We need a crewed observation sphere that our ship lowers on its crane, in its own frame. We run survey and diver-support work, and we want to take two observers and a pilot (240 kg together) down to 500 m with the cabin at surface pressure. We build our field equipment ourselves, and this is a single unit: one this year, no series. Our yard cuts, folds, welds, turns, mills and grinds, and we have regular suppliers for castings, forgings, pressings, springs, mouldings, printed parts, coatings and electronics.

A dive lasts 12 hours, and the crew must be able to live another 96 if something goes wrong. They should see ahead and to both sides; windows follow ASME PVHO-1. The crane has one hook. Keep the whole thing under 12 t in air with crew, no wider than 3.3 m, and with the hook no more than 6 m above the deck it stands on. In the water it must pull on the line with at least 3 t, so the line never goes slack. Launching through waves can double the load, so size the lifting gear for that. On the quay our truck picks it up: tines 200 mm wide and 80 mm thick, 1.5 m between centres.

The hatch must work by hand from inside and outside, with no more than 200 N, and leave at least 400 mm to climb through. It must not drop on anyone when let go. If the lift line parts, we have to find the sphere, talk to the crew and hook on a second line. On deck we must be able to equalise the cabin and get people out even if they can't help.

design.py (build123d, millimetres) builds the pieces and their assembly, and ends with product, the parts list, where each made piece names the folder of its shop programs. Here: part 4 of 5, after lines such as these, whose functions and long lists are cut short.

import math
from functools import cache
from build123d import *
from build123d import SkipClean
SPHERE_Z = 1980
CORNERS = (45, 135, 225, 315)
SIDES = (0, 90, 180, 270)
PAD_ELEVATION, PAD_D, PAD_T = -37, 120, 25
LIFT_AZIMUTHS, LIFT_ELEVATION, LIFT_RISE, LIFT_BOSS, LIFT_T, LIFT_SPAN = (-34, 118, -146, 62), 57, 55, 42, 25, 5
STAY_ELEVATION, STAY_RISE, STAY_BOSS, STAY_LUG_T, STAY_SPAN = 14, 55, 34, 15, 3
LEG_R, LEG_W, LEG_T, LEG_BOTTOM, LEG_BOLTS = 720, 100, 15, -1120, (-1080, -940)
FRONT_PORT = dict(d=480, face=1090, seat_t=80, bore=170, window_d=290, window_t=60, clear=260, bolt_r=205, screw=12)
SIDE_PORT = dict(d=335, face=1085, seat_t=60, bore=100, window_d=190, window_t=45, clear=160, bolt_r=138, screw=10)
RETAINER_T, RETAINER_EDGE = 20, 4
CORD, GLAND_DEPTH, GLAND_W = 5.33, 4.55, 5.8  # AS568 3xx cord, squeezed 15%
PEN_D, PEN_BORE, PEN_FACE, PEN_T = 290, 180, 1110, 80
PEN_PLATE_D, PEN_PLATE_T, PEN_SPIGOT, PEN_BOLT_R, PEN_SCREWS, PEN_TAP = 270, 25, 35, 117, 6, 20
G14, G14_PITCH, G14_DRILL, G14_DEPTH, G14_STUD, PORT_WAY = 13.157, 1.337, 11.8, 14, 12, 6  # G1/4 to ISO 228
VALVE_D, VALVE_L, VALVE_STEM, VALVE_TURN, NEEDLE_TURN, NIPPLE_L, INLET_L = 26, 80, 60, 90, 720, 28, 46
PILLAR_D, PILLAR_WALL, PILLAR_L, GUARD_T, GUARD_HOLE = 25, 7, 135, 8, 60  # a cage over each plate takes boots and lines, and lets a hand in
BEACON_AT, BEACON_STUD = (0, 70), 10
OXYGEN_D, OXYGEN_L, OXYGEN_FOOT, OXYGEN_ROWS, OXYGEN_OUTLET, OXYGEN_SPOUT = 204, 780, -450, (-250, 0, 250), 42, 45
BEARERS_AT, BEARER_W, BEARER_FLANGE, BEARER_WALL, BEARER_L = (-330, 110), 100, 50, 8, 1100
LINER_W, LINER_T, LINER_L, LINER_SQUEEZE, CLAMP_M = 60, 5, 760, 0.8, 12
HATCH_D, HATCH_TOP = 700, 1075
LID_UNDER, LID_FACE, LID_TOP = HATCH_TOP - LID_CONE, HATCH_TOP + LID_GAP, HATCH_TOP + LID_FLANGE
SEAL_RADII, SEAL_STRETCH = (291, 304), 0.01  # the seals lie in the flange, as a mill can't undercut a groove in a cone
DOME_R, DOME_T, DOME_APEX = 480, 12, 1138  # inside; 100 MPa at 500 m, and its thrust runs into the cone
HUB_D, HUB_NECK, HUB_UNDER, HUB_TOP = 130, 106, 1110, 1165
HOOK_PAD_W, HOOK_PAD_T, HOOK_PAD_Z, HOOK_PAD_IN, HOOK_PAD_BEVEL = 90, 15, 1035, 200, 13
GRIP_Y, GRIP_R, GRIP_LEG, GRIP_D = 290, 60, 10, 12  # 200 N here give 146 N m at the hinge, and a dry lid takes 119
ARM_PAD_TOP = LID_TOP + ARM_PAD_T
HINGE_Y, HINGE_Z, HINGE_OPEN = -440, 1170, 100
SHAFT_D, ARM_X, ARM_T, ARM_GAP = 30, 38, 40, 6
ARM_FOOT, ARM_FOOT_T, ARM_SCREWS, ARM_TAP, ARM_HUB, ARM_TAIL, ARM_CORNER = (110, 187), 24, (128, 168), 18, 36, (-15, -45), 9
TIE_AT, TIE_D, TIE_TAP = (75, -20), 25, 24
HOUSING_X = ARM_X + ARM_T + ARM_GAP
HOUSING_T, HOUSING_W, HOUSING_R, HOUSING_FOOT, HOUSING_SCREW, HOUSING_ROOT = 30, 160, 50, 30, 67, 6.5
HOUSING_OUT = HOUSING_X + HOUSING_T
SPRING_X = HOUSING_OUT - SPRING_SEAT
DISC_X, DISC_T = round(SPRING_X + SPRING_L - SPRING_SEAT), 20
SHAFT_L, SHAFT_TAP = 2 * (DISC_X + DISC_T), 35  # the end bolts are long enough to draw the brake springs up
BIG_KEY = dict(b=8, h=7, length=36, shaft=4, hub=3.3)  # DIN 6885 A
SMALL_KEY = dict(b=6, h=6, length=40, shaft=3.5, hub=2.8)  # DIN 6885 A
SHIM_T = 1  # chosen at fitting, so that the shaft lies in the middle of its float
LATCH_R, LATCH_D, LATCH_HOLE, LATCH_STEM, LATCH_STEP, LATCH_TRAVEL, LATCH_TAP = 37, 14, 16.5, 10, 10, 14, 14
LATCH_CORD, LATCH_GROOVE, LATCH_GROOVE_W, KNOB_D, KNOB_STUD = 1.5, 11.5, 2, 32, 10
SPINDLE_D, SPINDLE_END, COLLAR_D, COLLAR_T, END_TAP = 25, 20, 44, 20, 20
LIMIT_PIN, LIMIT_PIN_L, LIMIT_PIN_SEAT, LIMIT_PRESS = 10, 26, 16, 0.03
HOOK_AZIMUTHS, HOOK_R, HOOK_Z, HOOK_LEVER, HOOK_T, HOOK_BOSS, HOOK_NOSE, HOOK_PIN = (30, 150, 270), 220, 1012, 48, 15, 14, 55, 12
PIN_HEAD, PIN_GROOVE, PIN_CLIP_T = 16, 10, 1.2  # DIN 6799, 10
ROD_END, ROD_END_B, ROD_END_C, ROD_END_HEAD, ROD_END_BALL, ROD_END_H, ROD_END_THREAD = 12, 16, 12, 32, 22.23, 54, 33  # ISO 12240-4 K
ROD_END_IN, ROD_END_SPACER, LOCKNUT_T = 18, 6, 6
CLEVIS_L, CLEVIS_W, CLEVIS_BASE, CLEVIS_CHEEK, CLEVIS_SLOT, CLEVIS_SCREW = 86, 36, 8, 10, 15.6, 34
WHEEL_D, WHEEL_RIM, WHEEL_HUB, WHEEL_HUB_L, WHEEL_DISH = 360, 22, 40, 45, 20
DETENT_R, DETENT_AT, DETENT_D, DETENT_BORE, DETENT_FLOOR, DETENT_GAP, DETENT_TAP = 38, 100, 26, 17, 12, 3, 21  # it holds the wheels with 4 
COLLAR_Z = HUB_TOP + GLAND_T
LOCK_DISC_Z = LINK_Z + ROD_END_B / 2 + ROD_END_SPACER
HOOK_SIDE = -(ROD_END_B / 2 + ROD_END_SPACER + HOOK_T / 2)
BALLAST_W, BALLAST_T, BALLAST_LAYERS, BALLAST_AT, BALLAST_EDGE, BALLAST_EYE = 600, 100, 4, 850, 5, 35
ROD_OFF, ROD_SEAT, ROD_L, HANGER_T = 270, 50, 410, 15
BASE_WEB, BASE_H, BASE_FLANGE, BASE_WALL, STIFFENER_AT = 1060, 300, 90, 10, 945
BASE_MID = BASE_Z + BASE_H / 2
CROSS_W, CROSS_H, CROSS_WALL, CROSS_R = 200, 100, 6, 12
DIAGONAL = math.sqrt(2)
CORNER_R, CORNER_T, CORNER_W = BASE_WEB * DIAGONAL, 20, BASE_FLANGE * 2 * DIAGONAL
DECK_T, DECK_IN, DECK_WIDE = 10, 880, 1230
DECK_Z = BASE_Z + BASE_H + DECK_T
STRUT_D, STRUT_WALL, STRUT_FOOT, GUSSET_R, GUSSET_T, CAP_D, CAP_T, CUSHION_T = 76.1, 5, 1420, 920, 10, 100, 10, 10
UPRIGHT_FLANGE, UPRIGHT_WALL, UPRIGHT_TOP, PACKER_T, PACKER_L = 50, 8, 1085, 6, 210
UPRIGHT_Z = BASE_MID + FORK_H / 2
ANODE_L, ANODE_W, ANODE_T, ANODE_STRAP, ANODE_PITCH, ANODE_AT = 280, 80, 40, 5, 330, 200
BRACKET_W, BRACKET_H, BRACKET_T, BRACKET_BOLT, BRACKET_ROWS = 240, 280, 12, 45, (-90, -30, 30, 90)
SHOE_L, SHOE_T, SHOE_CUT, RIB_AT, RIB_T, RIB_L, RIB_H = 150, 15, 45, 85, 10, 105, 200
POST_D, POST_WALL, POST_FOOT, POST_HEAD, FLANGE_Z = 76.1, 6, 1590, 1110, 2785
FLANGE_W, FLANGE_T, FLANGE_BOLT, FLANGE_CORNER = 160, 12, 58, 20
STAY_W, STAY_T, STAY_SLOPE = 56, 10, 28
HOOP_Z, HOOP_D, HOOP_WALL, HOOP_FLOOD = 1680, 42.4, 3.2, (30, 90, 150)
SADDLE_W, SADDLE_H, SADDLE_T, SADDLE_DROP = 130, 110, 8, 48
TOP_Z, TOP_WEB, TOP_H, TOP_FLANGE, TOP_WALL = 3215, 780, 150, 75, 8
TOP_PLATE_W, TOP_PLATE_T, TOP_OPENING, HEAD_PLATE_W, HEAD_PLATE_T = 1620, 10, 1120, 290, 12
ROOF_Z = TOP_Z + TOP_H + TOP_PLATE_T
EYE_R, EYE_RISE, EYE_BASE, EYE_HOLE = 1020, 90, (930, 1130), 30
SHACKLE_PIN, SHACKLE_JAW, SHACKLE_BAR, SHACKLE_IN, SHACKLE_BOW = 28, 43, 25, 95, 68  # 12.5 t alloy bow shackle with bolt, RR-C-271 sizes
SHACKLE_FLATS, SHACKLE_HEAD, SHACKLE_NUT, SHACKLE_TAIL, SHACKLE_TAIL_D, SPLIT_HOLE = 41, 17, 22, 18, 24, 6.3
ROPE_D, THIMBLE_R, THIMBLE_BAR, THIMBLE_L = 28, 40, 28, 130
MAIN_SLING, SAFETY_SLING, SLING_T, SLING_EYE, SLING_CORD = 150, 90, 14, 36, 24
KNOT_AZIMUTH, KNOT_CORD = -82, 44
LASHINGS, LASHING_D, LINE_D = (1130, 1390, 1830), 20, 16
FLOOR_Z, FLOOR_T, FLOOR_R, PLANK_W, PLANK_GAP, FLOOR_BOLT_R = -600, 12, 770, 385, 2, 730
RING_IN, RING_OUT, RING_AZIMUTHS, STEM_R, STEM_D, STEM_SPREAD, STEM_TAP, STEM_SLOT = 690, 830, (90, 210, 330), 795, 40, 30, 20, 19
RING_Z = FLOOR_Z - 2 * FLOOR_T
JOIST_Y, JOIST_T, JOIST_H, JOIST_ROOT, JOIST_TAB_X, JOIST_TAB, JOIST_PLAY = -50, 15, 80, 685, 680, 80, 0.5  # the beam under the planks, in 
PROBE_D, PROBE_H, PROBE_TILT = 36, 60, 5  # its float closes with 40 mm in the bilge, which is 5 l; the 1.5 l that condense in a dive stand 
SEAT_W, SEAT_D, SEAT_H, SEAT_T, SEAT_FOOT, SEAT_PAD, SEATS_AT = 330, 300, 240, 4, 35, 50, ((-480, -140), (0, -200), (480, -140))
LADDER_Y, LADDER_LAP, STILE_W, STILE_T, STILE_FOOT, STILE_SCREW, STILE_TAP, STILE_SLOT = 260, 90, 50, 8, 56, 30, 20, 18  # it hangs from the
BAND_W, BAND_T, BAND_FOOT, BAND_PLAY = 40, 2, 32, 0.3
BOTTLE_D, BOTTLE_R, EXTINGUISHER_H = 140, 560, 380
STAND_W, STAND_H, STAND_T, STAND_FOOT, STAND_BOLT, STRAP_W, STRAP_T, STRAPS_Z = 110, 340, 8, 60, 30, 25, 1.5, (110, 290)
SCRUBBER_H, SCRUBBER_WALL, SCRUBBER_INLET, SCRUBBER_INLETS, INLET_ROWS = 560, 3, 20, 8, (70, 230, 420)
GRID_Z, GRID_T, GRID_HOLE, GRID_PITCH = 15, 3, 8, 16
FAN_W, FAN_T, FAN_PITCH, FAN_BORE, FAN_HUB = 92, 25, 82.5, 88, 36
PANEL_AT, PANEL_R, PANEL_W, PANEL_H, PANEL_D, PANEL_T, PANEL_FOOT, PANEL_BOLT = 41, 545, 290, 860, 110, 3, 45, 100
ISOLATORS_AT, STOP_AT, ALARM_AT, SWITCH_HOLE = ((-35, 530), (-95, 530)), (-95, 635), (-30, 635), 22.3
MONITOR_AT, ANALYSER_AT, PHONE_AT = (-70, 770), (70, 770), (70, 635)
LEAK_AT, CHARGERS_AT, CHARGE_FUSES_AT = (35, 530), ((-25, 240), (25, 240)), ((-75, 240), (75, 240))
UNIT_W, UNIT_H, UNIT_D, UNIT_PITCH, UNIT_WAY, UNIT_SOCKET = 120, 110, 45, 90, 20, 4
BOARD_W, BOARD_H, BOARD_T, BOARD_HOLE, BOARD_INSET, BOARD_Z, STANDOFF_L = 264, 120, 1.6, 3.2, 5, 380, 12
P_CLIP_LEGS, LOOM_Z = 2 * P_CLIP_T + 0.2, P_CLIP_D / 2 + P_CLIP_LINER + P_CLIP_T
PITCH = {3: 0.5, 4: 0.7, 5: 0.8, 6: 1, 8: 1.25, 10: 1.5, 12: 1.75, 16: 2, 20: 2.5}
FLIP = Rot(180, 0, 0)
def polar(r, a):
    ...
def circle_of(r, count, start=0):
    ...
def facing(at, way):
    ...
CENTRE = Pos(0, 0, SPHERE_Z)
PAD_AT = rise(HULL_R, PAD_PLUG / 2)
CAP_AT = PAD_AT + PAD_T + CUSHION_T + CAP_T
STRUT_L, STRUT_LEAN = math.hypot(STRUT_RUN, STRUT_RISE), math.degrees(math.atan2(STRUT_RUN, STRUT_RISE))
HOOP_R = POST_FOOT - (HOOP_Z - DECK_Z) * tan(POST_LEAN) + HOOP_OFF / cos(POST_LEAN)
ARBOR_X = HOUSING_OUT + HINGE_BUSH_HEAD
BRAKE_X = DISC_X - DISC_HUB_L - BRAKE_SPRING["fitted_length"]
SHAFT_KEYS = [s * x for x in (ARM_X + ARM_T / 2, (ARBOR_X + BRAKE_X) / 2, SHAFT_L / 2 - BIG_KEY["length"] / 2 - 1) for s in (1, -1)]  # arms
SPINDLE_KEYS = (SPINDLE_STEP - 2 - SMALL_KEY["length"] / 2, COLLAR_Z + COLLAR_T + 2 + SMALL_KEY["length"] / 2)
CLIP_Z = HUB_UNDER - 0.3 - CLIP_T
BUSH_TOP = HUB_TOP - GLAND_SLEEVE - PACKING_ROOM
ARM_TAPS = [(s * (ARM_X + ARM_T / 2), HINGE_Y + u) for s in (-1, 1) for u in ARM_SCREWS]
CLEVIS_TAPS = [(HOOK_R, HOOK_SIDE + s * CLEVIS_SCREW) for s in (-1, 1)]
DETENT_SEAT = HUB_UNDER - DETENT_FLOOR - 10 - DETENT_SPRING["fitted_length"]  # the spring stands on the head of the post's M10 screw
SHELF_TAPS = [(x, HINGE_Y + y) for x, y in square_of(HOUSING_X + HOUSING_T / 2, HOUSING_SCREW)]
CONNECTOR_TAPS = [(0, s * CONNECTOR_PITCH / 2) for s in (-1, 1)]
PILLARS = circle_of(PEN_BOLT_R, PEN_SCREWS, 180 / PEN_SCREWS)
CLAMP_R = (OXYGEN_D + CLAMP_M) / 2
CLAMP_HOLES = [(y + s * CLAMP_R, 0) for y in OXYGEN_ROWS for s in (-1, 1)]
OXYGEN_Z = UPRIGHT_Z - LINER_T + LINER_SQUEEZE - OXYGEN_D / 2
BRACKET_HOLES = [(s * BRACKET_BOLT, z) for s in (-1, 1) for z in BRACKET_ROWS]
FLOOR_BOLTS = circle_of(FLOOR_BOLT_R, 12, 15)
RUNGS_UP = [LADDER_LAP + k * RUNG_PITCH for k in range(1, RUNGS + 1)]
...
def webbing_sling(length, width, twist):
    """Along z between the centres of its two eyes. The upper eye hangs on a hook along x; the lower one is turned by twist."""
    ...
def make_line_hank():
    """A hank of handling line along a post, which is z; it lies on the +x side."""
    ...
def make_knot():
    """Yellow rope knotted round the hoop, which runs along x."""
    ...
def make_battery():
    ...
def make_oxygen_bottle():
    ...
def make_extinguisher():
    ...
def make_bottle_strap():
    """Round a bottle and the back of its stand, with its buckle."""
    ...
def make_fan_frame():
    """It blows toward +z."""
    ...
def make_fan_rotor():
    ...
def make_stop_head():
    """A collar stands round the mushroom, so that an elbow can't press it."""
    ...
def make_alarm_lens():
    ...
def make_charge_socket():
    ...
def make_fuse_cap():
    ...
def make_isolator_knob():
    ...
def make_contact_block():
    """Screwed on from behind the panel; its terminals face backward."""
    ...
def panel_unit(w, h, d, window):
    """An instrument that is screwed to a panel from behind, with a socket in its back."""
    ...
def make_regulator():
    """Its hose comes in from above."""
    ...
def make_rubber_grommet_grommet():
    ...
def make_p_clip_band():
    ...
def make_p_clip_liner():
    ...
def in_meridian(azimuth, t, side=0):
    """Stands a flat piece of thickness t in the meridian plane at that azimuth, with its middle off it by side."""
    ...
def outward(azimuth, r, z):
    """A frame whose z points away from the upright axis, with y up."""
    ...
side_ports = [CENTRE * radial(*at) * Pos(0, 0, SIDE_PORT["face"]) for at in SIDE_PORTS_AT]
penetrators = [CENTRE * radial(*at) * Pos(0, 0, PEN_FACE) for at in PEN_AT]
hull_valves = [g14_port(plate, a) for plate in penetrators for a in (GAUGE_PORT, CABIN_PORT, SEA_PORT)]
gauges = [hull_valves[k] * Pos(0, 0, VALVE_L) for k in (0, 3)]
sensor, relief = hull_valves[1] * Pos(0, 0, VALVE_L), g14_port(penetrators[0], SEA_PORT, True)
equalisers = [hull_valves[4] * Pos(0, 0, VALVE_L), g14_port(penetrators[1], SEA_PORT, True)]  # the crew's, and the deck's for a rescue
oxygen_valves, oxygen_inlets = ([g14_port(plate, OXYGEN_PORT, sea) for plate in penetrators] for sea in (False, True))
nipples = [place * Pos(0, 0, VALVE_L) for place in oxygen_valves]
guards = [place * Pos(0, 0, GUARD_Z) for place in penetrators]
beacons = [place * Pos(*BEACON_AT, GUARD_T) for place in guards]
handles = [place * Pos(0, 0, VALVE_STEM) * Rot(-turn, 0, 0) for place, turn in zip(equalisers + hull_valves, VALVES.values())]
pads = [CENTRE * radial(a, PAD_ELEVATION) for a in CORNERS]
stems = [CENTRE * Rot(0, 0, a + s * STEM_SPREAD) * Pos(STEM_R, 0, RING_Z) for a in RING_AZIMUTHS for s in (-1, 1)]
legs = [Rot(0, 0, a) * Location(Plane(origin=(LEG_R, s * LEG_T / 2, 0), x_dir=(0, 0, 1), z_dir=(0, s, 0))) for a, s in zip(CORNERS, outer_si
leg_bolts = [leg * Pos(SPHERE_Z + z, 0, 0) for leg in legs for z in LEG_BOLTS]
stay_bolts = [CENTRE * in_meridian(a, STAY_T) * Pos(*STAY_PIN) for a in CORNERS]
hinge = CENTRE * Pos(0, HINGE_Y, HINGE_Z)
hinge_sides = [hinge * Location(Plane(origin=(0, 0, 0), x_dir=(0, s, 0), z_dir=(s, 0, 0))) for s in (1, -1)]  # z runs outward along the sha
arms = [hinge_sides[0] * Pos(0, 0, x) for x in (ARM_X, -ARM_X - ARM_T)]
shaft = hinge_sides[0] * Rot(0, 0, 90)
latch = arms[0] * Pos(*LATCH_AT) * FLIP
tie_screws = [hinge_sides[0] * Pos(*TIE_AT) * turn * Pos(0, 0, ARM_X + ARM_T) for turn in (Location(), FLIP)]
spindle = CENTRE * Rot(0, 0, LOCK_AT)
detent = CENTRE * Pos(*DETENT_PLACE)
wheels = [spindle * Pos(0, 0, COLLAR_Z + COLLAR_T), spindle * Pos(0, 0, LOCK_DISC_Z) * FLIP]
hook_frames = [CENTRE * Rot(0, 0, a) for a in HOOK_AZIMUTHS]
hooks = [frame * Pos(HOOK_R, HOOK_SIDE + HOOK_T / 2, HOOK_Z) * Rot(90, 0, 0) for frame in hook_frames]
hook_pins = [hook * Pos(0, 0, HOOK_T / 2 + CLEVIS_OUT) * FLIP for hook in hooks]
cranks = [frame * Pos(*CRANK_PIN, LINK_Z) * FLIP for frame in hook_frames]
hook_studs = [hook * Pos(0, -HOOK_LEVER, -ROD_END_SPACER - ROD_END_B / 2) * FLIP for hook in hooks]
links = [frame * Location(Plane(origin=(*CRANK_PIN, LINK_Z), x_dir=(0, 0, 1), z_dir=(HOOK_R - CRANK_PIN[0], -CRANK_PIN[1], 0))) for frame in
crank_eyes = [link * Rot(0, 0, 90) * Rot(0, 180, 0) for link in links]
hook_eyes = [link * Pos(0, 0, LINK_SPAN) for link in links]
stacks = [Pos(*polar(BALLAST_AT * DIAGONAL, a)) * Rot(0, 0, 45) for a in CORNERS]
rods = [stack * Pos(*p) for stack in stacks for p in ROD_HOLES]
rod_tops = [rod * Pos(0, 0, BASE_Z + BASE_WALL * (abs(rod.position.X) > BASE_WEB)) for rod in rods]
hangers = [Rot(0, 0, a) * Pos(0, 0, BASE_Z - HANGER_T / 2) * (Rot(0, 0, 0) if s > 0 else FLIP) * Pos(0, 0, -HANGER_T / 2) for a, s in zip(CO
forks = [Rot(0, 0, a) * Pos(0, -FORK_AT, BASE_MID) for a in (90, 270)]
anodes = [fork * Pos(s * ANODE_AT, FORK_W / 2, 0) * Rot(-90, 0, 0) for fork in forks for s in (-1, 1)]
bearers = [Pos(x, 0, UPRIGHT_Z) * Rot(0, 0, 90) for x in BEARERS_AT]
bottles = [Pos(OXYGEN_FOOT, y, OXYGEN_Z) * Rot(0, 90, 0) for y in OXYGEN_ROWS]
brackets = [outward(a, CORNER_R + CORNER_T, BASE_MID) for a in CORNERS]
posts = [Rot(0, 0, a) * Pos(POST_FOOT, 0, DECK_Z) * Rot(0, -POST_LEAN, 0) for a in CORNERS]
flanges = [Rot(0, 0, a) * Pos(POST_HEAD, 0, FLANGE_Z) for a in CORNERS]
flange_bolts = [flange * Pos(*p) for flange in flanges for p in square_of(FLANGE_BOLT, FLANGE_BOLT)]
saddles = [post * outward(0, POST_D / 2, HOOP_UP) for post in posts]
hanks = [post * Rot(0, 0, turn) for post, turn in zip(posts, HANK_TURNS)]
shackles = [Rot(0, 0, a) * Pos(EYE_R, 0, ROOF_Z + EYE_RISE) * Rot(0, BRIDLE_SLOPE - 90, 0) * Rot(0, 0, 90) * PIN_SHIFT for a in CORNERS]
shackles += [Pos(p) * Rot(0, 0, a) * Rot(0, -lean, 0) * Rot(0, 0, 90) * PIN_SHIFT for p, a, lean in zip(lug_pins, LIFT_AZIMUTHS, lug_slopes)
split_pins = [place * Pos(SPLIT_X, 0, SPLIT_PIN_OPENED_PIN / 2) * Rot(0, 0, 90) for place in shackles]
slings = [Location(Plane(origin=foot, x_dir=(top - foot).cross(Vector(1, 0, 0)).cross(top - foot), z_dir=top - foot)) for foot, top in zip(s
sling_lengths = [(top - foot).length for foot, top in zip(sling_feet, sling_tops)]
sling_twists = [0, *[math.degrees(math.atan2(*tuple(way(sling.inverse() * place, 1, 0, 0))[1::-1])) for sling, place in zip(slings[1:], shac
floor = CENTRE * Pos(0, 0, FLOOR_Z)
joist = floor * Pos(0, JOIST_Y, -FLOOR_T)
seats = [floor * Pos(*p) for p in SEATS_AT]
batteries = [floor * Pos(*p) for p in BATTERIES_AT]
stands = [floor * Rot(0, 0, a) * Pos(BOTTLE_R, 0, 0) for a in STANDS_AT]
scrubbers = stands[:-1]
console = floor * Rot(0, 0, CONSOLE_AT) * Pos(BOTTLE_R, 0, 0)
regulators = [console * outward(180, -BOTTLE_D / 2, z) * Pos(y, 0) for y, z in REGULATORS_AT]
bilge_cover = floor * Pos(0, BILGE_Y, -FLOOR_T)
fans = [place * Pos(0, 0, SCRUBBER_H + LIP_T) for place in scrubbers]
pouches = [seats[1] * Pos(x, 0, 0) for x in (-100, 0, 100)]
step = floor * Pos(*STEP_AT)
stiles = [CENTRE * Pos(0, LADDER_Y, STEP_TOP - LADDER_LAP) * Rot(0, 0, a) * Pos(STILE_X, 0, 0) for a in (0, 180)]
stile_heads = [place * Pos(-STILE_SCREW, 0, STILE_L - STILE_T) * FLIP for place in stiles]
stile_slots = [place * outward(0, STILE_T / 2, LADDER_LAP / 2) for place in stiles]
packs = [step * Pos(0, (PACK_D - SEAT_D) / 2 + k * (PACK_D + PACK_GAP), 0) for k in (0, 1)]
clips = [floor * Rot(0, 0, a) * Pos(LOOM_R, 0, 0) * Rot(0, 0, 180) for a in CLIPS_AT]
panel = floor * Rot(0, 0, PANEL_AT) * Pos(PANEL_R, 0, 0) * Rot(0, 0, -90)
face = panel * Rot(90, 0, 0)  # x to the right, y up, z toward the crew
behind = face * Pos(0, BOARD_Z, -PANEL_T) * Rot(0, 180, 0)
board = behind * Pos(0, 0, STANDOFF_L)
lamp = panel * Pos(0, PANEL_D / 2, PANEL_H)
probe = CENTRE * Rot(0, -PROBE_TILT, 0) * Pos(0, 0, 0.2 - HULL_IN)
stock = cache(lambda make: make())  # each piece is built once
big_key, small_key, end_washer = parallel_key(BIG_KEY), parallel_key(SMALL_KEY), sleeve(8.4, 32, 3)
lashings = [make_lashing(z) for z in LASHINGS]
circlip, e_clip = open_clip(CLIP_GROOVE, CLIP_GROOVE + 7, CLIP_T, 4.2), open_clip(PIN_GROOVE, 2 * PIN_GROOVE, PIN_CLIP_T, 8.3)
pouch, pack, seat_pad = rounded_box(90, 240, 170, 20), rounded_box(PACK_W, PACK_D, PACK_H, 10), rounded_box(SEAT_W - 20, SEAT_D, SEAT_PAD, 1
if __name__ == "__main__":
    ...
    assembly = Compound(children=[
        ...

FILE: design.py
        *[place * Pos(*p, RETAINER_T / 2) * cap_screw(10, 30) for place in side_ports for p in port_bolts(SIDE_PORT)],  # Side port screw

        *[place * stock(make_penetrator_plate) for place in penetrators],  # Penetrator plate
        *[place * Pos(0, 0, PEN_GROOVE_Z + GLAND_W / 2) * o_ring((PEN_BORE - GLAND_DEPTH) / 2) for place in penetrators],  # Penetrator seal
        *[place * Pos(*p, PEN_PLATE_T) * cap_screw(10, 40) for place in penetrators for p in circle_of(PEN_BOLT_R, PEN_SCREWS)],  # Penetrator screw
        *[place * Pos(0, 0, PEN_PLATE_T) * stock(make_connector) for place in penetrators],  # Connector
        *[place * Pos(*p, PEN_PLATE_T + 10) * cap_screw(6, 20) for place in penetrators for p in CONNECTOR_TAPS],  # Connector screw
        *[place * stock(make_valve_body) for place in hull_valves],  # Hull valve
        *[place * stock(make_depth_gauge) for place in gauges],  # Depth gauge
        sensor * make_depth_sensor(),  # Depth sensor-1
        relief * make_relief_valve(),  # Relief valve-1
        *[place * stock(make_valve_body) for place in equalisers],  # Equalising valve
        equalisers[1] * Pos(0, 0, VALVE_L) * make_blanking_plug(),  # Blanking plug-1
        *[place * stock(make_valve_handle) for place in handles],  # Valve handle
        hull_valves[5] * Pos(0, 0, VALVE_L) * make_flow_fuse(),  # Flow fuse-1
        *[place * stock(make_valve_body) for place in oxygen_valves],  # Oxygen valve
        *[place * Pos(0, 0, VALVE_STEM) * stock(make_oxygen_knob) for place in oxygen_valves],  # Oxygen knob
        *[place * stock(make_hose_nipple) for place in nipples],  # Hose nipple
        *[place * stock(make_oxygen_inlet) for place in oxygen_inlets],  # Oxygen inlet
        *[place * Pos(*p, PEN_PLATE_T) * stock(make_guard_pillar) for place in penetrators for p in PILLARS],  # Guard pillar
        *[place * stock(make_guard_plate) for place in guards],  # Guard plate
        *[place * Pos(*p, GUARD_T) * cap_screw(10, 160) for place in guards for p in PILLARS],  # Guard screw
        beacons[0] * beacon(34, 100),  # Pinger-1
        beacons[1] * beacon(50, 70),  # Transducer-1

        CENTRE * make_lid_ring(),  # Lid ring-1
        CENTRE * Pos(0, 0, DOME_APEX - DOME_R) * make_lid_dome(),  # Lid dome-1
        CENTRE * make_lid_hub(),  # Lid hub-1
        CENTRE * Pos(0, 0, LID_TOP) * make_arm_pad(),  # Arm pad-1
        CENTRE * Pos(0, GRIP_Y, LID_TOP + GRIP_LEG) * FLIP * make_lid_grip(),  # Lid grip-1
        *[frame * Pos(0, 0, HOOK_PAD_Z) * stock(make_hook_pad) for frame in hook_frames],  # Hook pad
        CENTRE * Pos(0, 0, SEAL_Z) * o_ring(SEAL_RADII[0]),  # Inner hatch seal-1
        CENTRE * Pos(0, 0, SEAL_Z) * o_ring(SEAL_RADII[1]),  # Outer hatch seal-1
        *[place * stock(make_hinge_arm) for place in arms],  # Hinge arm
        hinge_sides[0] * Pos(*TIE_AT, -ARM_X) * make_arm_tie(),  # Arm tie-1
        *[place * cap_screw(10, 60) for place in tie_screws],  # Tie screw
        *[CENTRE * Pos(s * (ARM_X + ARM_T / 2), HINGE_Y, ARM_PAD_TOP) * stock(make_arm_shim) for s in (1, -1)],  # Arm shim
        *[CENTRE * Pos(*p, ARM_PAD_TOP + SHIM_T + ARM_FOOT_T) * cap_screw(12, 40) for p in ARM_TAPS],  # Arm screw
        shaft * make_hinge_shaft(),  # Hinge shaft-1
        *[hinge * Pos(x, 0, SHAFT_D / 2 - BIG_KEY["shaft"]) * big_key for x in SHAFT_KEYS],  # Hinge key
        *[side * Pos(0, 0, HOUSING_X) * stock(make_hinge_housing) for side in hinge_sides],  # Hinge housing
        *[CENTRE * Pos(*p, HATCH_TOP + HOUSING_FOOT) * cap_screw(12, 55) for p in SHELF_TAPS],  # Housing screw
        *[side * Pos(0, 0, HOUSING_OUT) * stock(make_hinge_bush) for side in hinge_sides],  # Hinge bush
        *[side * Pos(0, 0, ARBOR_X) * stock(make_spring_arbor) for side in hinge_sides],  # Spring arbor
        *[side * Pos(0, 0, BRAKE_X) * stock(make_brake_spring) for side in hinge_sides],  # Brake spring
        hinge_sides[0] * Pos(0, 0, SPRING_X) * make_right_spring(),  # Right spring-1
        hinge_sides[1] * Pos(0, 0, SPRING_X) * make_left_spring(),  # Left spring-1
        *[side * Pos(0, 0, DISC_X) * stock(make_spring_disc) for side in hinge_sides],  # Spring disc
        *[side * Pos(0, 0, COVER_X) * stock(make_spring_cover) for side in hinge_sides],  # Spring cover
        *[side * Pos(0, 0, SHAFT_L / 2) * sleeve(13.5, 44, 4) for side in hinge_sides],  # Shaft washer
        *[side * Pos(0, 0, SHAFT_L / 2 + 4) * hex_bolt(12, 35) for side in hinge_sides],  # Shaft bolt
        latch * make_latch_bolt(),  # Latch bolt-1
        latch * Pos(0, 0, BOLT_GROOVE_Z) * o_ring((LATCH_D + LATCH_GROOVE) / 4, LATCH_CORD),  # Latch ring-1
        latch * Pos(0, 0, LATCH_TRAVEL) * make_latch_knob(),  # Latch knob-1

        CENTRE * make_spindle_bush(),  # Spindle bush-1
        CENTRE * Pos(0, 0, BUSH_TOP) * make_packing(),  # Packing-1
        CENTRE * Pos(0, 0, HUB_TOP) * make_gland(),  # Gland-1
        *[CENTRE * Pos(*p, COLLAR_Z) * cap_screw(6, 20) for p in GLAND_BOLTS],  # Gland screw
        spindle * make_spindle(),  # Spindle-1
        spindle * facing((COLLAR_D / 2 - LIMIT_PIN_SEAT, 0, LIMIT_Z), (1, 0, 0)) * sleeve(0, LIMIT_PIN, LIMIT_PIN_L),  # Limit pin-1
        spindle * Pos(0, 0, CLIP_Z + 0.05) * circlip,  # Circlip-1
        *[spindle * Pos(SPINDLE_END / 2 - SMALL_KEY["shaft"], 0, z) * Rot(0, 90, 0) * small_key for z in SPINDLE_KEYS],  # Spindle key

        spindle * Pos(0, 0, LOCK_DISC_Z) * make_lock_disc(),  # Lock disc-1
        detent * Pos(0, 0, HUB_UNDER) * FLIP * make_detent_post(),  # Detent post-1
        detent * Pos(0, 0, HUB_UNDER - DETENT_FLOOR) * FLIP * cap_screw(10, 30),  # Detent screw-1
        detent * Pos(0, 0, DETENT_SEAT) * make_detent_spring(),  # Detent spring-1
        detent * Pos(0, 0, DETENT_SEAT - PLUNGER_L) * make_detent_plunger(),  # Detent plunger-1
        *[place * stock(make_handwheel) for place in wheels],  # Handwheel
        *[place * Pos(0, 0, WHEEL_HUB_L) * end_washer for place in wheels],  # Wheel washer
        *[place * Pos(0, 0, WHEEL_HUB_L + 3) * cap_screw(8, 20) for place in wheels],  # Wheel screw
        *[frame * Pos(HOOK_R, HOOK_SIDE, HOOK_PAD_Z) * Rot(0, 0, 90) * FLIP * stock(make_hook_clevis) for frame in hook_frames],  # Hook clevis
        *[frame * Pos(*p, HOOK_PAD_Z - CLEVIS_BASE) * FLIP * hex_bolt(8, 20) for frame in hook_frames for p in CLEVIS_TAPS],  # Clevis screw
        *[place * stock(make_hook) for place in hooks],  # Hook
        *[place * stock(make_hook_pin) for place in hook_pins],  # Hook pin
        *[place * Pos(0, 0, PIN_GROOVE_Z) * Rot(0, 0, 180) * e_clip for place in hook_pins],  # Hook pin clip
        *[link * Pos(0, 0, ROD_END_H - ROD_END_IN) * stock(make_lock_link) for link in links],  # Lock link
        *[place * stock(make_rod_end_eye) for place in crank_eyes],  # Crank rod end
        *[place * Rot(90, 0, 0) * stock(make_rod_end_ball) for place in cranks],  # Crank ball
        *[place * Pos(0, 0, ROD_END_IN - ROD_END_H) * nut(ROD_END, LOCKNUT_T) for place in crank_eyes],  # Left-hand locknut
        *[place * stock(make_rod_end_eye) for place in hook_eyes],  # Hook rod end
        *[place * Rot(90, 0, 0) * stock(make_rod_end_ball) for place in hook_studs],  # Hook ball
        *[place * Pos(0, 0, ROD_END_IN - ROD_END_H) * nut(ROD_END, LOCKNUT_T) for place in hook_eyes],  # Locknut
        *[place * Pos(0, 0, -ROD_END_B / 2 - ROD_END_SPACER) * sleeve(12.2, 15.4, ROD_END_SPACER) for place in cranks + hook_studs],  # Ball spacer
        *[place * Pos(0, 0, ROD_END_B / 2) * cap_screw(ROD_END, 35) for place in cranks + hook_studs],  # Ball screw

        *[stack * stock(make_ballast_sole) for stack in stacks],  # Ballast sole
        *[stack * Pos(0, 0, k * BALLAST_T) * stock(make_ballast_plate) for k in range(1, BALLAST_LAYERS) for stack in stacks],  # Ballast plate
        *[rod * Pos(0, 0, BALLAST_T - ROD_SEAT + ROD_L) * threaded_rod(20, ROD_L) for rod in rods],  # Ballast rod
        *[place * sleeve(21, 37, 3) for place in rod_tops],  # Rod washer
        *[place * Pos(0, 0, 3) * lock_nut(20) for place in rod_tops],  # Rod nut
        *[place * stock(make_ballast_hanger) for place in hangers],  # Ballast hanger
        *[outward(a, BASE_WEB, BASE_MID) * stock(make_front_beam) for a in (90, 270)],  # Front beam
        *[outward(a, BASE_WEB, BASE_MID) * stock(make_side_beam) for a in (0, 180)],  # Side beam
        *[place * stock(make_fork_pocket) for place in forks],  # Fork pocket
        *[Pos(0, s * LEG_R / DIAGONAL, UPRIGHT_Z - CROSS_H / 2) * stock(make_cross_beam) for s in (1, -1)],  # Cross beam
        *[in_meridian(a, BASE_WALL, s * STIFFENER_AT) * Pos(BASE_WEB + BASE_WALL, BASE_MID) * stock(make_stiffener) for a in SIDES for s in (-1, 1)],  # Stiffener
        *[outward(a, CORNER_R, BASE_MID) * stock(make_corner_plate) for a in CORNERS],  # Corner plate
        *[Rot(0, 0, a) * Pos(0, 0, DECK_Z - DECK_T) * stock(make_deck_plate) for a in CORNERS],  # Deck plate
        *[Rot(0, 0, a) * Pos(STRUT_FOOT, 0, DECK_Z) * Rot(0, -STRUT_LEAN, 0) * stock(make_strut) for a in CORNERS],  # Strut
        *[in_meridian(a, GUSSET_T) * Pos(GUSSET_R, DECK_Z) * stock(make_strut_gusset) for a in CORNERS],  # Strut gusset
        *[place * Pos(0, 0, CAP_AT - CAP_T) * stock(make_strut_cap) for place in pads],  # Strut cap
        *[place * Pos(0, 0, PAD_AT + PAD_T) * stock(make_strut_cushion) for place in pads],  # Strut cushion
        *[leg * Pos(UPRIGHT_Z + UPRIGHT_L / 2, 0, PACKER_T) * stock(make_upright) for leg in legs],  # Upright
        *[leg * Pos(SPHERE_Z + sum(LEG_BOLTS) / 2, 0, 0) * Rot(0, 0, 90) * stock(make_leg_packer) for leg in legs],  # Leg packer
        *[place * Pos(0, 0, PACKER_T + UPRIGHT_WALL) * hex_bolt(16, 55) for place in leg_bolts],  # Leg bolt
        *[place * Pos(0, 0, -LEG_T) * FLIP * lock_nut(16) for place in leg_bolts],  # Leg nut
        *[place * stock(make_anode) for place in anodes],  # Anode
        *[place * Pos(s * ANODE_PITCH / 2, 0, ANODE_STRAP) * hex_bolt(10, 16) for place in anodes for s in (-1, 1)],  # Anode bolt
        *[place * stock(make_bottle_bearer) for place in bearers],  # Bottle bearer
        *[place * Pos(0, 0, -LINER_T) * stock(make_bottle_liner) for place in bearers],  # Bottle liner
        *[place * stock(make_oxygen_bottle) for place in bottles],  # Oxygen bottle
        *[place * Pos(y, 0, OXYGEN_Z - UPRIGHT_Z) * stock(make_bottle_clamp) for place in bearers for y in OXYGEN_ROWS],  # Bottle clamp
        *[place * Pos(*p, BEARER_WALL) * lock_nut(CLAMP_M) for place in bearers for p in CLAMP_HOLES],  # Clamp nut

        *[place * stock(make_bracket_back) for place in brackets],  # Bracket back
        *[Rot(0, 0, a) * Pos(CORNER_R + CORNER_T, 0, DECK_Z - SHOE_T) * stock(make_post_shoe) for a in CORNERS],  # Post shoe
        *[in_meridian(a, RIB_T, s * RIB_AT) * Pos(CORNER_R + CORNER_T + BRACKET_T, DECK_Z - SHOE_T) * stock(make_bracket_rib) for a in CORNERS for s in (-1, 1)],  # Bracket rib
        *[place * Pos(*p, BRACKET_T) * hex_bolt(12, 30) for place in brackets for p in BRACKET_HOLES],  # Bracket bolt
        *[place * stock(make_post) for place in posts],  # Post
        *[place * Pos(0, 0, z) * stock(make_post_flange) for z in (-FLANGE_T, 0) for place in flanges],  # Post flange
        *[place * Pos(0, 0, FLANGE_T) * hex_bolt(12, 45) for place in flange_bolts],  # Flange bolt
        *[place * Pos(0, 0, -FLANGE_T) * FLIP * lock_nut(12) for place in flange_bolts],  # Flange nut
        *[place * Rot(0, 0, STAY_SLOPE) * stock(make_stay) for place in stay_bolts],  # Stay
        *[place * Pos(0, 0, STAY_T) * hex_bolt(16, 50) for place in stay_bolts],  # Stay bolt
        *[place * Pos(0, 0, -STAY_LUG_T) * FLIP * lock_nut(16) for place in stay_bolts],  # Stay nut
        *[Pos(0, 0, HOOP_Z) * Rot(0, 0, a) * stock(make_hoop_half) for a in (0, 180)],  # Hoop half
        *[place * stock(make_hoop_saddle) for place in saddles],  # Hoop saddle
        *[place * Pos(0, -SADDLE_DROP, -POST_D / 2) * stock(make_u_bolt) for place in saddles],  # U-bolt
        *[place * Pos(s * U_BOLT_R, -SADDLE_DROP, SADDLE_T) * lock_nut(10) for place in saddles for s in (-1, 1)],  # U-bolt nut
        *[place * Pos(0, 0, FLANGE_T) * stock(make_post_head) for place in flanges],  # Post head
        *[Pos(*polar(POST_HEAD, a), TOP_Z - HEAD_PLATE_T) * stock(make_head_plate) for a in CORNERS],  # Head plate
        *[outward(a, TOP_WEB, TOP_Z + TOP_H / 2) * stock(make_top_beam) for a in SIDES],  # Top beam
        Pos(0, 0, TOP_Z + TOP_H) * make_top_plate(),  # Top plate-1
        *[in_meridian(a, LIFT_T) * Pos(EYE_R, ROOF_Z + EYE_RISE) * stock(make_pad_eye) for a in CORNERS],  # Pad eye

        *[place * stock(make_shackle_bow) for place in shackles],  # Shackle bow
        *[place * stock(make_shackle_pin) for place in shackles],  # Shackle pin
        *[place * facing((-SHACKLE_OUT, 0, 0), (-1, 0, 0)) * stock(make_shackle_nut) for place in shackles],  # Shackle nut
        *[place * stock(make_split_pin_opened_pin) for place in split_pins],  # Split pin
        Pos(0, 0, BRIDLE_APEX) * make_bridle(),  # Bridle-1
        slings[0] * webbing_sling(sling_lengths[0], MAIN_SLING, sling_twists[0]),  # Main sling-1
        slings[1] * webbing_sling(sling_lengths[1], SAFETY_SLING, sling_twists[1]),  # Front safety sling-1
        slings[2] * webbing_sling(sling_lengths[2], SAFETY_SLING, sling_twists[2]),  # Rear safety sling-1
        *[place * stock(make_line_hank) for place in hanks],  # Line hank
        *[place * Pos(0, 0, LASHINGS[0]) * lashings[0] for place in hanks],  # Lower lashing
        *[place * Pos(0, 0, z) * lashings[1] for z in LASHINGS[1:] for place in hanks],  # Upper lashing
        Pos(*polar(HOOP_R, KNOT_AZIMUTH), HOOP_Z) * Rot(0, 0, KNOT_AZIMUTH + 90) * make_knot(),  # Knot-1

        *[CENTRE * Rot(0, 0, a) * Pos(0, 0, RING_Z) * stock(make_ring_segment) for a in RING_AZIMUTHS],  # Ring segment
        *[place * Pos(0, 0, FLOOR_T) * sleeve(10.5, 20, 2) for place in stems],  # Slip washer
        *[place * Pos(0, 0, FLOOR_T + 2) * cap_screw(10, 30) for place in stems],  # Stem screw
        joist * Rot(90, 0, 0) * Pos(0, 0, -JOIST_T / 2) * make_floor_beam(),  # Floor beam-1
        floor * Pos(0, 0, -FLOOR_T) * make_left_side_plank(),  # Left side plank-1
        floor * Pos(0, 0, -FLOOR_T) * make_left_plank(),  # Left plank-1
        floor * Pos(0, 0, -FLOOR_T) * make_right_plank(),  # Right plank-1
        floor * Pos(0, 0, -FLOOR_T) * make_right_side_plank(),  # Right side plank-1
        *[floor * Pos(*p) * cap_screw(8, 25) for p in FLOOR_BOLTS],  # Floor screw
        bilge_cover * make_bilge_cover(),  # Bilge cover-1
        *[place * stock(make_seat) for place in seats],  # Seat
        step * make_step(),  # Step-1
        *[place * stock(make_ladder_stile) for place in stiles],  # Ladder stile
        *[stiles[0] * outward(180, STILE_T / 2, z) * stock(make_ladder_rung) for z in RUNGS_UP],  # Ladder rung
        *[place * cap_screw(8, 25) for place in stile_heads],  # Ladder screw
        *[place * sleeve(6.4, 12, 1.6) for place in stile_slots],  # Stile washer
        *[place * Pos(0, 0, 1.6) * cap_screw(6, 16) for place in stile_slots],  # Stile screw
        *[place * pack for place in packs],  # Absorbent pack
        *[place * Pos(0, 0, SEAT_H) * seat_pad for place in seats],  # Seat pad
        *[floor * Pos(*p, SEAT_T) * cap_screw(6, 14) for p in SEAT_TAPS],  # Seat screw
        *[place * pouch for place in pouches],  # Mask pouch
        *[place * stock(make_battery) for place in batteries],  # Battery
        *[place * stock(make_battery_band) for place in batteries],  # Battery band
        *[place * Rot(0, 0, 90) * stock(make_long_band) for place in batteries],  # Long band
        *[floor * Pos(*p, BAND_T) * cap_screw(6, 16) for p in BAND_TAPS],  # Band screw
        *[place * stock(make_bottle_stand) for place in stands],  # Bottle stand
        *[floor * Pos(*p, STAND_T) * cap_screw(8, 20) for p in STAND_TAPS],  # Stand screw
        *[place * Pos(0, 0, z) * stock(make_bottle_strap) for z in STRAPS_Z for place in stands],  # Bottle strap
        console * make_oxygen_stand(),  # Oxygen stand-1
        *[place * stock(make_regulator) for place in regulators],  # Regulator
        *[console * outward(0, BOTTLE_D / 2 + STAND_T, z) * Pos(y, 0) * cap_screw(4, 16) for y, z in REGULATOR_SCREWS],  # Regulator screw
        stands[-1] * make_extinguisher(),  # Extinguisher-1
        *[place * stock(make_scrubber_can) for place in scrubbers],  # Scrubber can
        *[place * Pos(0, 0, GRID_Z) * stock(make_scrubber_grid) for place in scrubbers],  # Scrubber grid
        *[place * Pos(0, 0, GRID_Z + GRID_T) * stock(make_cartridge) for place in scrubbers],  # Soda lime cartridge
        *[place * Pos(0, 0, SCRUBBER_H) * stock(make_scrubber_cap) for place in scrubbers],  # Scrubber cap
        *[place * outward(a, BOTTLE_D / 2, z) * cap_screw(5, 16) for place in scrubbers for a, z in SCRUBBER_SCREWS],  # Cap screw
        *[place * stock(make_fan_frame) for place in fans],  # Fan frame
        *[place * stock(make_fan_rotor) for place in fans],  # Fan rotor
        *[place * Pos(*p, FAN_T) * cap_screw(4, 35) for place in fans for p in FAN_HOLES],  # Fan screw
        panel * make_panel(),  # Panel-1
        *[floor * Pos(*p, PANEL_T) * cap_screw(6, 16) for p in PANEL_TAPS],  # Panel screw
        *[face * Pos(*p) * stock(make_isolator_knob) for p in ISOLATORS_AT],  # Isolator knob
        *[face * Pos(*p) * stock(make_contact_block) for p in ISOLATORS_AT],  # Isolator contacts
        *[place * stock(make_rubber_grommet_grommet) for place in (face * Pos(*MONITOR_AT), face * Pos(*PHONE_AT), lamp)],  # Grommet
        face * Pos(*STOP_AT) * make_stop_head(),  # Stop button-1
        face * Pos(*STOP_AT) * stock(make_contact_block),  # Stop contacts-1
        face * Pos(*ALARM_AT) * stock(make_alarm_lens),  # Alarm lens-1
        face * Pos(*ALARM_AT) * stock(make_contact_block),  # Alarm block-1
        face * Pos(*LEAK_AT) * stock(make_alarm_lens),  # Leak button-1
        face * Pos(*LEAK_AT) * stock(make_contact_block),  # Leak block-1
        *[face * Pos(*p) * stock(make_charge_socket) for p in CHARGERS_AT],  # Charge socket
        *[face * Pos(*p) * stock(make_contact_block) for p in CHARGERS_AT],  # Socket block
        *[face * Pos(*p) * stock(make_fuse_cap) for p in CHARGE_FUSES_AT],  # Fuse holder
        *[face * Pos(*p) * stock(make_contact_block) for p in CHARGE_FUSES_AT],  # Fuse block
        face * Pos(*MONITOR_AT) * panel_unit(UNIT_W, UNIT_H, UNIT_D, (90, 55)),  # Cabin monitor-1
        face * Pos(*PHONE_AT) * panel_unit(UNIT_W, UNIT_H, UNIT_D, (60, 60)),  # Telephone-1
        face * Pos(*ANALYSER_AT) * panel_unit(UNIT_W, UNIT_H, UNIT_D, (70, 40)),  # Spare analyser-1
        lamp * panel_unit(2 * UNIT_W, UNIT_H / 2, UNIT_D / 2, (200, 24)),  # Cabin lamp-1
        *[place * cap_screw(4, 10) for place in [*[face * Pos(*p, -PANEL_T) * FLIP for p in UNIT_SCREWS], *[panel * Pos(*p, PANEL_H - PANEL_T) * FLIP for p, _ in LAMP_HOLES[1:]]]],  # Unit screw
        *[behind * Pos(*p) * sleeve(3, 6, STANDOFF_L) for p in BOARD_HOLES],  # Standoff
        *[behind * Pos(*p, -PANEL_T) * FLIP * cap_screw(3, 8) for p in BOARD_HOLES],  # Standoff screw
        board * make_board(),  # Board-1
        *[board * Pos(*p, BOARD_T) * cap_screw(3, 6) for p in BOARD_HOLES],  # Board screw
        *[place * stock(make_p_clip_band) for place in clips],  # Cable clip
        *[place * stock(make_p_clip_liner) for place in clips],  # Clip liner
        *[floor * Pos(*p, P_CLIP_LEGS) * cap_screw(5, 12) for p in CLIP_TAPS],  # Clip screw
        probe * sleeve(0, PROBE_D, PROBE_H),  # Bilge probe-1
    ])

    # Pieces
    STEEL, STAINLESS, SHEET, BAR, NITRILE = "structural steel S355", "stainless steel 316", "aluminium 5052-H32", "aluminium 6061-T6", "rubber NBR"
    BLACK, YELLOW, AMBER, RED, BRIGHT = "#1d1e24 paint", "#d59a22 paint", "#eb9a30 paint", "#d2301f paint", "stainless steel"

    def made(material, finish, names, **more):
        return {name: {"folder": name.lower().replace(" ", "_"), "material": material, "finish": finish, **more} for name in names.split(", ")}

    def bought(what, material, finish, grams, **more):
        return {"bought": what, "material": material, "finish": finish, "grams": grams, **more}

    def standard(what, finish=BRIGHT):
        return {"bought": what, "finish": finish}

    def thread(male, d, start, end, **more):
        return {"male": male, "d": d, "pitch": PITCH.get(d, G14_PITCH), "from": list(start), "to": list(end), **more}

    def seal(r, cord=CORD, stretch=0):
        return {"bought": f"ORING {(2 * r - cord) / (1 + stretch):.1f}x{cord}", "material": NITRILE, "finish": "black rubber"}

    def rod_end(hand):
        what = f"rod end M{ROD_END}, male, {hand}-hand, stainless, PTFE-lined, 19 kN, ISO 12240-4 K"
        return bought(what, STAINLESS, BRIGHT, 59, threads=[thread(True, ROD_END, (0, 0, -ROD_END_H), (0, 0, ROD_END_THREAD - ROD_END_H), hand=hand)]), bought(what, STAINLESS, BRIGHT, 26)

    g14_stud = [thread(True, G14, (0, 0, 0), (0, 0, -G14_STUD))]
    unit_taps = [thread(False, 4, (s * UNIT_PITCH / 2, 0, 0), (s * UNIT_PITCH / 2, 0, 10)) for s in (-1, 1)]
    g14_socket = [thread(False, G14, (0, 0, VALVE_L), (0, 0, VALVE_L - G14_DEPTH))]
    VALVE = "ball valve G1/4 male and female, 100 bar, stainless, with locking handle"
    NEEDLE = "needle valve G1/4 male and female, 250 bar, Monel, cleaned for oxygen, with knob"
    LEAK, SOCKET, FUSE = "lit push button 22 mm, momentary, 1 NO, LED 24 V 0.5 W", "charge socket 22 mm, 2 poles, keyed, 24 V 16 A, with cap", "panel fuse holder 22 mm with fuse 7.5 A, 32 V"
    beacon_stud = [thread(True, BEACON_STUD, (0, 0, 0), (0, 0, -GUARD_T))]
    FAN, SHACKLE = "brushless fan motor with impeller and guard, 92x25, 24 V 6 W, 5000 rpm, 170 Pa", "alloy bow shackle 12.5 t with bolt 28 and nut, galvanised"
    ISOLATOR, STOP, ALARM = "rotary isolator switch 22 mm, 24 V 16 A", "emergency stop button 22 mm with guard collar, 2 NC, 24 V 6 A", "alarm lamp 22 mm, LED 24 V 0.5 W"
    P_CLIP = "P-clip 10 mm, band 12 wide, rubber-lined steel, M5"
    pieces = {
        **made(STEEL, BLACK, "Lower shell, Upper shell, Hatch ring, Penetrator ring, Lifting lug, Stay lug, Leg lug, Strut pad, Foot pipe, Foot plate, Stem, Hinge shelf, Shelf rib, Lid ring, Lid dome, Arm pad, Lid grip, Hook pad"),
        **made(STEEL, BLACK, "Front seat, Side seat", inside="nickel"),
        **made(STEEL, BLACK, "Post, Post head, Post flange, Stay, Hoop half, Hoop saddle"),
        **made(STEEL, RED, "Front retainer, Side retainer"),
        **made(STEEL, YELLOW, "Ballast hanger, Front beam, Side beam, Fork pocket, Cross beam, Stiffener, Corner plate, Deck plate, Strut, Strut gusset, Strut cap, Upright, Leg packer, Bottle bearer"),
        **made(STEEL, YELLOW, "Bracket back, Post shoe, Bracket rib, Head plate, Top beam, Top plate, Pad eye"),
        **made("mild steel S235", AMBER, "Ballast sole, Ballast plate"),
        **made("acrylic", "clear", "Front window, Side window"),
        **made(NITRILE, "black rubber", "Front gasket, Side gasket, Strut cushion, Bottle liner"),
        **made(STAINLESS, BRIGHT, "Penetrator plate, Guard pillar, Guard plate, Lid hub, Hinge arm, Arm tie, Hinge shaft, Hinge housing, Spring disc, Spring cover, Arm shim, Spindle, Lock disc, Detent post, Hook clevis, Hook, Lock link"),
        **made("stainless spring steel 301", "black paint", "Right spring, Left spring, Brake spring"),  # stress-relieved after winding, and coated with PTFE against the sea
        **made("stainless steel 304", BRIGHT, "Detent spring"),
        **made("acetal (POM)", "white plastic", "Spring arbor, Scrubber cap"),
        **made("phosphor bronze", "bronze", "Hinge bush, Spindle bush, Gland, Hook pin, Latch bolt, Detent plunger"),
        **made(BAR, "aluminium", "Ring segment, Floor beam, Left side plank, Left plank, Right plank, Right side plank, Bilge cover, Ladder rung, Scrubber can, Scrubber grid"),
        **made(SHEET, "aluminium", "Seat, Step, Ladder stile, Battery band, Long band, Panel"),
        **made("mild steel S235", "grey paint", "Bottle stand, Oxygen stand"),
        **made("FR4", "green", "Board"),
        "Front window seal": seal((FRONT_PORT["window_d"] + GLAND_DEPTH) / 2),
        "Side window seal": seal((SIDE_PORT["window_d"] + GLAND_DEPTH) / 2),
        "Penetrator seal": seal((PEN_BORE - GLAND_DEPTH) / 2),
        "Inner hatch seal": seal(SEAL_RADII[0], stretch=SEAL_STRETCH),  # both hatch seals are 60 Shore A, which the size alone doesn't say
        "Outer hatch seal": seal(SEAL_RADII[1], stretch=SEAL_STRETCH),
        **{name: standard("ISO4762 " + size) for name, size in {
            "Front port screw": "M12x30", "Side port screw": "M10x30", "Penetrator screw": "M10x40", "Connector screw": "M6x20", "Arm screw": "M12x40", "Tie screw": "M10x60", "Housing screw": "M12x55", "Gland screw": "M6x20",
            "Wheel screw": "M8x20", "Detent screw": "M10x30", "Ball screw": "M12x35", "Ladder screw": "M8x25", "Stile screw": "M6x16", "Stem screw": "M10x30", "Floor screw": "M8x25", "Seat screw": "M6x14", "Band screw": "M6x16", "Stand screw": "M8x20",
            "Panel screw": "M6x16", "Cap screw": "M5x16", "Clip screw": "M5x12", "Fan screw": "M4x35", "Unit screw": "M4x10", "Standoff screw": "M3x8", "Board screw": "M3x6",
            "Guard screw": "M10x160", "Regulator screw": "M4x16"}.items()},
        "Shaft bolt": standard("ISO4017 M12x35"),
        "Clevis screw": standard("ISO4017 M8x20"),
        "Clamp nut": standard(f"ISO7040 M{CLAMP_M}"),
        **{name: standard(size, "zinc steel") for name, size in {
            "Leg bolt": "ISO4017 M16x55", "Leg nut": "ISO7040 M16", "Anode bolt": "ISO4017 M10x16", "Bracket bolt": "ISO4017 M12x30", "Flange bolt": "ISO4017 M12x45", "Flange nut": "ISO7040 M12",
            "Stay bolt": "ISO4017 M16x50", "Stay nut": "ISO7040 M16", "U-bolt nut": "ISO7040 M10", "Ballast rod": f"ROD M20x{ROD_L}", "Rod washer": "ISO7089 M20", "Rod nut": "ISO7040 M20"}.items()},
        "Locknut": standard(f"ISO4035 M{ROD_END}"),

        "Hook pin clip": standard(f"DIN6799 {PIN_GROOVE}"),
        "Limit pin": standard(f"ISO2338 {LIMIT_PIN}x{LIMIT_PIN_L}"),
        "Slip washer": {"bought": "NYLON M10"},
        "Stile washer": {"bought": "NYLON M6"},
        "Left-hand locknut": bought(f"thin nut M{ROD_END}, left-hand, stainless", STAINLESS, BRIGHT, 8, threads=[thread(False, ROD_END, (0, 0, 0), (0, 0, LOCKNUT_T), hand="left")]),
        "Connector": bought("flanged bulkhead connector, 8 pins, 100 bar, with plug", STAINLESS, BRIGHT, 260),
        "Depth gauge": bought("depth gauge 63, 0 to 100 bar, G1/4 back entry with snubber, mechanical", STAINLESS, BRIGHT, 220, threads=g14_stud),
        "Depth sensor": bought("pressure sensor 0 to 100 bar, G1/4, 24 V 4 to 20 mA", STAINLESS, BRIGHT, 120, threads=g14_stud),
        **{name: bought(VALVE, STAINLESS, BRIGHT, 260, threads=g14_stud + g14_socket) for name in ("Hull valve", "Equalising valve")},
        "Relief valve": bought("non-return relief valve G1/4, stainless, opens outward at 50 mbar, holds 100 bar", STAINLESS, BRIGHT, 150, threads=g14_stud),
        "Blanking plug": bought("wing plug G1/4 with captive seal, 100 bar, stainless", STAINLESS, BRIGHT, 45, threads=g14_stud),
        "Valve handle": bought(VALVE, STAINLESS, "red paint", 25),
        "Flow fuse": bought("excess-flow valve G1/4, stainless, 100 bar, shuts at 1 bar of difference", STAINLESS, BRIGHT, 80, threads=g14_stud),
        "Oxygen valve": bought(NEEDLE, STAINLESS, BRIGHT, 280, threads=g14_stud + g14_socket),
        "Oxygen knob": bought(NEEDLE, STAINLESS, "green paint", 60),
        "Oxygen inlet": bought("non-return hose nipple G1/4, 250 bar, cleaned for oxygen", STAINLESS, BRIGHT, 110, threads=g14_stud),
        "Hose nipple": bought("hose nipple G1/4, 250 bar, cleaned for oxygen", STAINLESS, BRIGHT, 55, threads=g14_stud),
        "Regulator": bought("oxygen regulator with contents gauge and flow meter, 200 bar, 0.5 to 3 l/min", "brass C360", "white paint", 1400, threads=unit_taps),
        "Pinger": bought("locator pinger 37.5 kHz, started by water, 90 days on its own cell, 6000 m", STAINLESS, "orange paint", 260, threads=beacon_stud),
        "Transducer": bought("through-water telephone transducer 27 kHz, 1000 m", "PVC", "black plastic", 350, threads=beacon_stud),
        "Hinge key": bought("parallel key DIN 6885 A 8x7x36", STAINLESS, BRIGHT, 15),
        "Spindle key": bought("parallel key DIN 6885 A 6x6x40", STAINLESS, BRIGHT, 11),
        "Shaft washer": bought("washer ISO 7094, 12", STAINLESS, BRIGHT, 44),
        "Wheel washer": bought("shaft-end washer 8.4x32x3", STAINLESS, BRIGHT, 18),
        "Latch ring": seal((LATCH_D + LATCH_GROOVE) / 4, LATCH_CORD),
        "Latch knob": bought(f"ball knob {KNOB_D} with stainless stud M6x{KNOB_STUD}", "bakelite", "black plastic", 26, threads=[thread(True, 6, (0, 0, 0), (0, 0, -KNOB_STUD))]),
        "Packing": bought("V-packing set 25x35x15, NBR, 200 bar", NITRILE, "black rubber", 9),
        "Circlip": bought("circlip DIN 471, 25x1.2", "stainless spring steel 301", BRIGHT, 2, flexible=True),
        "Handwheel": bought(f"three-spoke handwheel {WHEEL_D} with tubular rim, stainless, bore 20 with keyway to DIN 6885", STAINLESS, BRIGHT, 2300),
        **dict(zip(("Crank rod end", "Crank ball"), rod_end("left"))),
        **dict(zip(("Hook rod end", "Hook ball"), rod_end("right"))),
        "Ball spacer": bought("rod-end spacer 12.2x15.4x6", STAINLESS, BRIGHT, 3),
        "Anode": bought("zinc hull anode 5 kg with strap", "zinc", "zinc", 5000),
        "U-bolt": bought("U-bolt M10 for pipe 76.1", "mild steel S235", BLACK, 160, threads=[thread(True, 10, (s * U_BOLT_R, 0, U_BOLT_LEG), (s * U_BOLT_R, 0, U_BOLT_LEG - 40)) for s in (-1, 1)]),
        "Bottle clamp": bought(f"U-bolt M{CLAMP_M} for {OXYGEN_D}, stainless, with insulating sleeve", STAINLESS, BRIGHT, 540, threads=[thread(True, CLAMP_M, (s * CLAMP_R, 0, CLAMP_LEG), (s * CLAMP_R, 0, CLAMP_LEG - 50)) for s in (-1, 1)]),
        "Shackle bow": bought(SHACKLE, "steel C45", "#4a4f58 paint", 1850),
        "Shackle pin": bought(SHACKLE, "steel C45", "#4a4f58 paint", 800, threads=[thread(True, SHACKLE_PIN, (-SHACKLE_OUT - SHACKLE_NUT, 0, 0), (-SHACKLE_OUT + 7, 0, 0), pitch=3.5)]),
        "Shackle nut": bought(SHACKLE, "steel C45", "#4a4f58 paint", 140, threads=[thread(False, SHACKLE_PIN, (0, 0, 0), (0, 0, SHACKLE_NUT), pitch=3.5)]),
        "Split pin": bought("opened split pin ISO1234 6.3 x 40, in 24 mm pin, zinc-plated steel", "mild steel", "zinc steel", 11.8, set=True),
        "Bridle": bought(f"four-leg sling of compacted wire rope {ROPE_D}, grade 2160, with master link of grade 100, 20 t at 45 to 60 degrees", "steel C45", "#3c4654 paint", 32000),
        "Main sling": bought("polyester round sling 25 t, 20 t choked, 0.8 m", "fabric", "#e8704a fabric", 6000),
        "Front safety sling": bought("polyester round sling 12 t, 2.2 m", "fabric", "#e8704a fabric", 6000),
        "Rear safety sling": bought("polyester round sling 12 t, 2.2 m", "fabric", "#e8704a fabric", 6000),
        "Line hank": bought("polypropylene rope 16, hank of 30 m", "fabric", "#e9e9ee fabric", 3500),
        "Lower lashing": bought("polypropylene rope 20, 1.3 m", "fabric", "#d9d9e0 fabric", 230),
        "Upper lashing": bought("polypropylene rope 20, 1.2 m", "fabric", "#d9d9e0 fabric", 210),
        "Knot": bought("polypropylene rope 44, 1.3 m", "fabric", "#f2d230 fabric", 1100),
        "Seat pad": bought("fire-resistant foam seat pad 310x300x50", "foam", "#28406a fabric", 350),
        "Mask pouch": bought("closed-circuit emergency mask in its pouch", "fabric", "#e07a1f fabric", 2500),
        "Absorbent pack": bought("lithium hydroxide curtains 10 kg, in a sealed bag", "fabric", "light grey fabric", 10400),
        "Grommet": bought("rubber grommet for a 20 mm hole, 20 x 15, 3 mm panel", "rubber", "black rubber", 2.17, flexible=True),
        "Cable clip": bought(P_CLIP, "zinc steel", "zinc steel", 5.4),
        "Clip liner": bought(P_CLIP, "rubber", "black rubber", 1.1, flexible=True),
        "Battery": bought("sealed LiFePO4 battery 24 V 50 Ah with protection, thermistor, terminal boots and 10 A fuse", "ABS", "dark grey plastic", 11000),
        "Bottle strap": bought("webbing strap 25 with cam buckle", "fabric", "black fabric", 60),
        "Oxygen bottle": bought("oxygen cylinder 20 l, 200 bar, filled, zinc-sprayed, with subsea valve, filling port and restrictor for 15 l/min", "alloy steel 42CrMo4", "white paint", 30000),
        "Extinguisher": bought("water-mist fire extinguisher 3 l", "mild steel S235", "red paint", 5500),
        "Soda lime cartridge": bought("radial-flow soda lime cartridge 134x528, 5.2 l", "PP", "white plastic", 4900),
        "Fan frame": bought(FAN, "PBT-GF30", "black plastic", 60),
        "Fan rotor": bought(FAN, "PBT-GF30", "black plastic", 40),
        "Isolator knob": bought(ISOLATOR, "PA6", "black plastic", 25),
        "Isolator contacts": bought(ISOLATOR, "PA6", "grey plastic", 55),
        "Stop button": bought(STOP, "PA6", "red plastic", 55),
        "Stop contacts": bought(STOP, "PA6", "grey plastic", 40),
        "Alarm lens": bought(ALARM, "PC", "red plastic", 10),
        "Alarm block": bought(ALARM, "PA6", "grey plastic", 25),
        "Leak button": bought(LEAK, "PC", "blue plastic", 15),
        "Leak block": bought(LEAK, "PA6", "grey plastic", 35),
        "Charge socket": bought(SOCKET, "PA6", "black plastic", 25),
        "Socket block": bought(SOCKET, "PA6", "grey plastic", 30),
        "Fuse holder": bought(FUSE, "PA6", "black plastic", 15, threads=[thread(True, 22, (0, 0, -PANEL_T), (0, 0, -14), pitch=1)]),
        "Fuse block": bought(FUSE, "PA6", "grey plastic", 30, threads=[thread(False, 22, (0, 0, -PANEL_T), (0, 0, -16), pitch=1)]),
        "Cabin monitor": bought("cabin gas monitor with alarm and logger (O2, CO2, pressure, temperature, humidity), 24 V 3 W", "ABS", "light grey plastic", 480, threads=unit_taps),
        "Telephone": bought("diver's telephone, by wire and through water, 24 V 5 W", "ABS", "yellow plastic", 520, threads=unit_taps),
        "Spare analyser": bought("O2 and CO2 analyser with alarm, on its own cells, 200 h", "ABS", "light grey plastic", 450, threads=unit_taps),
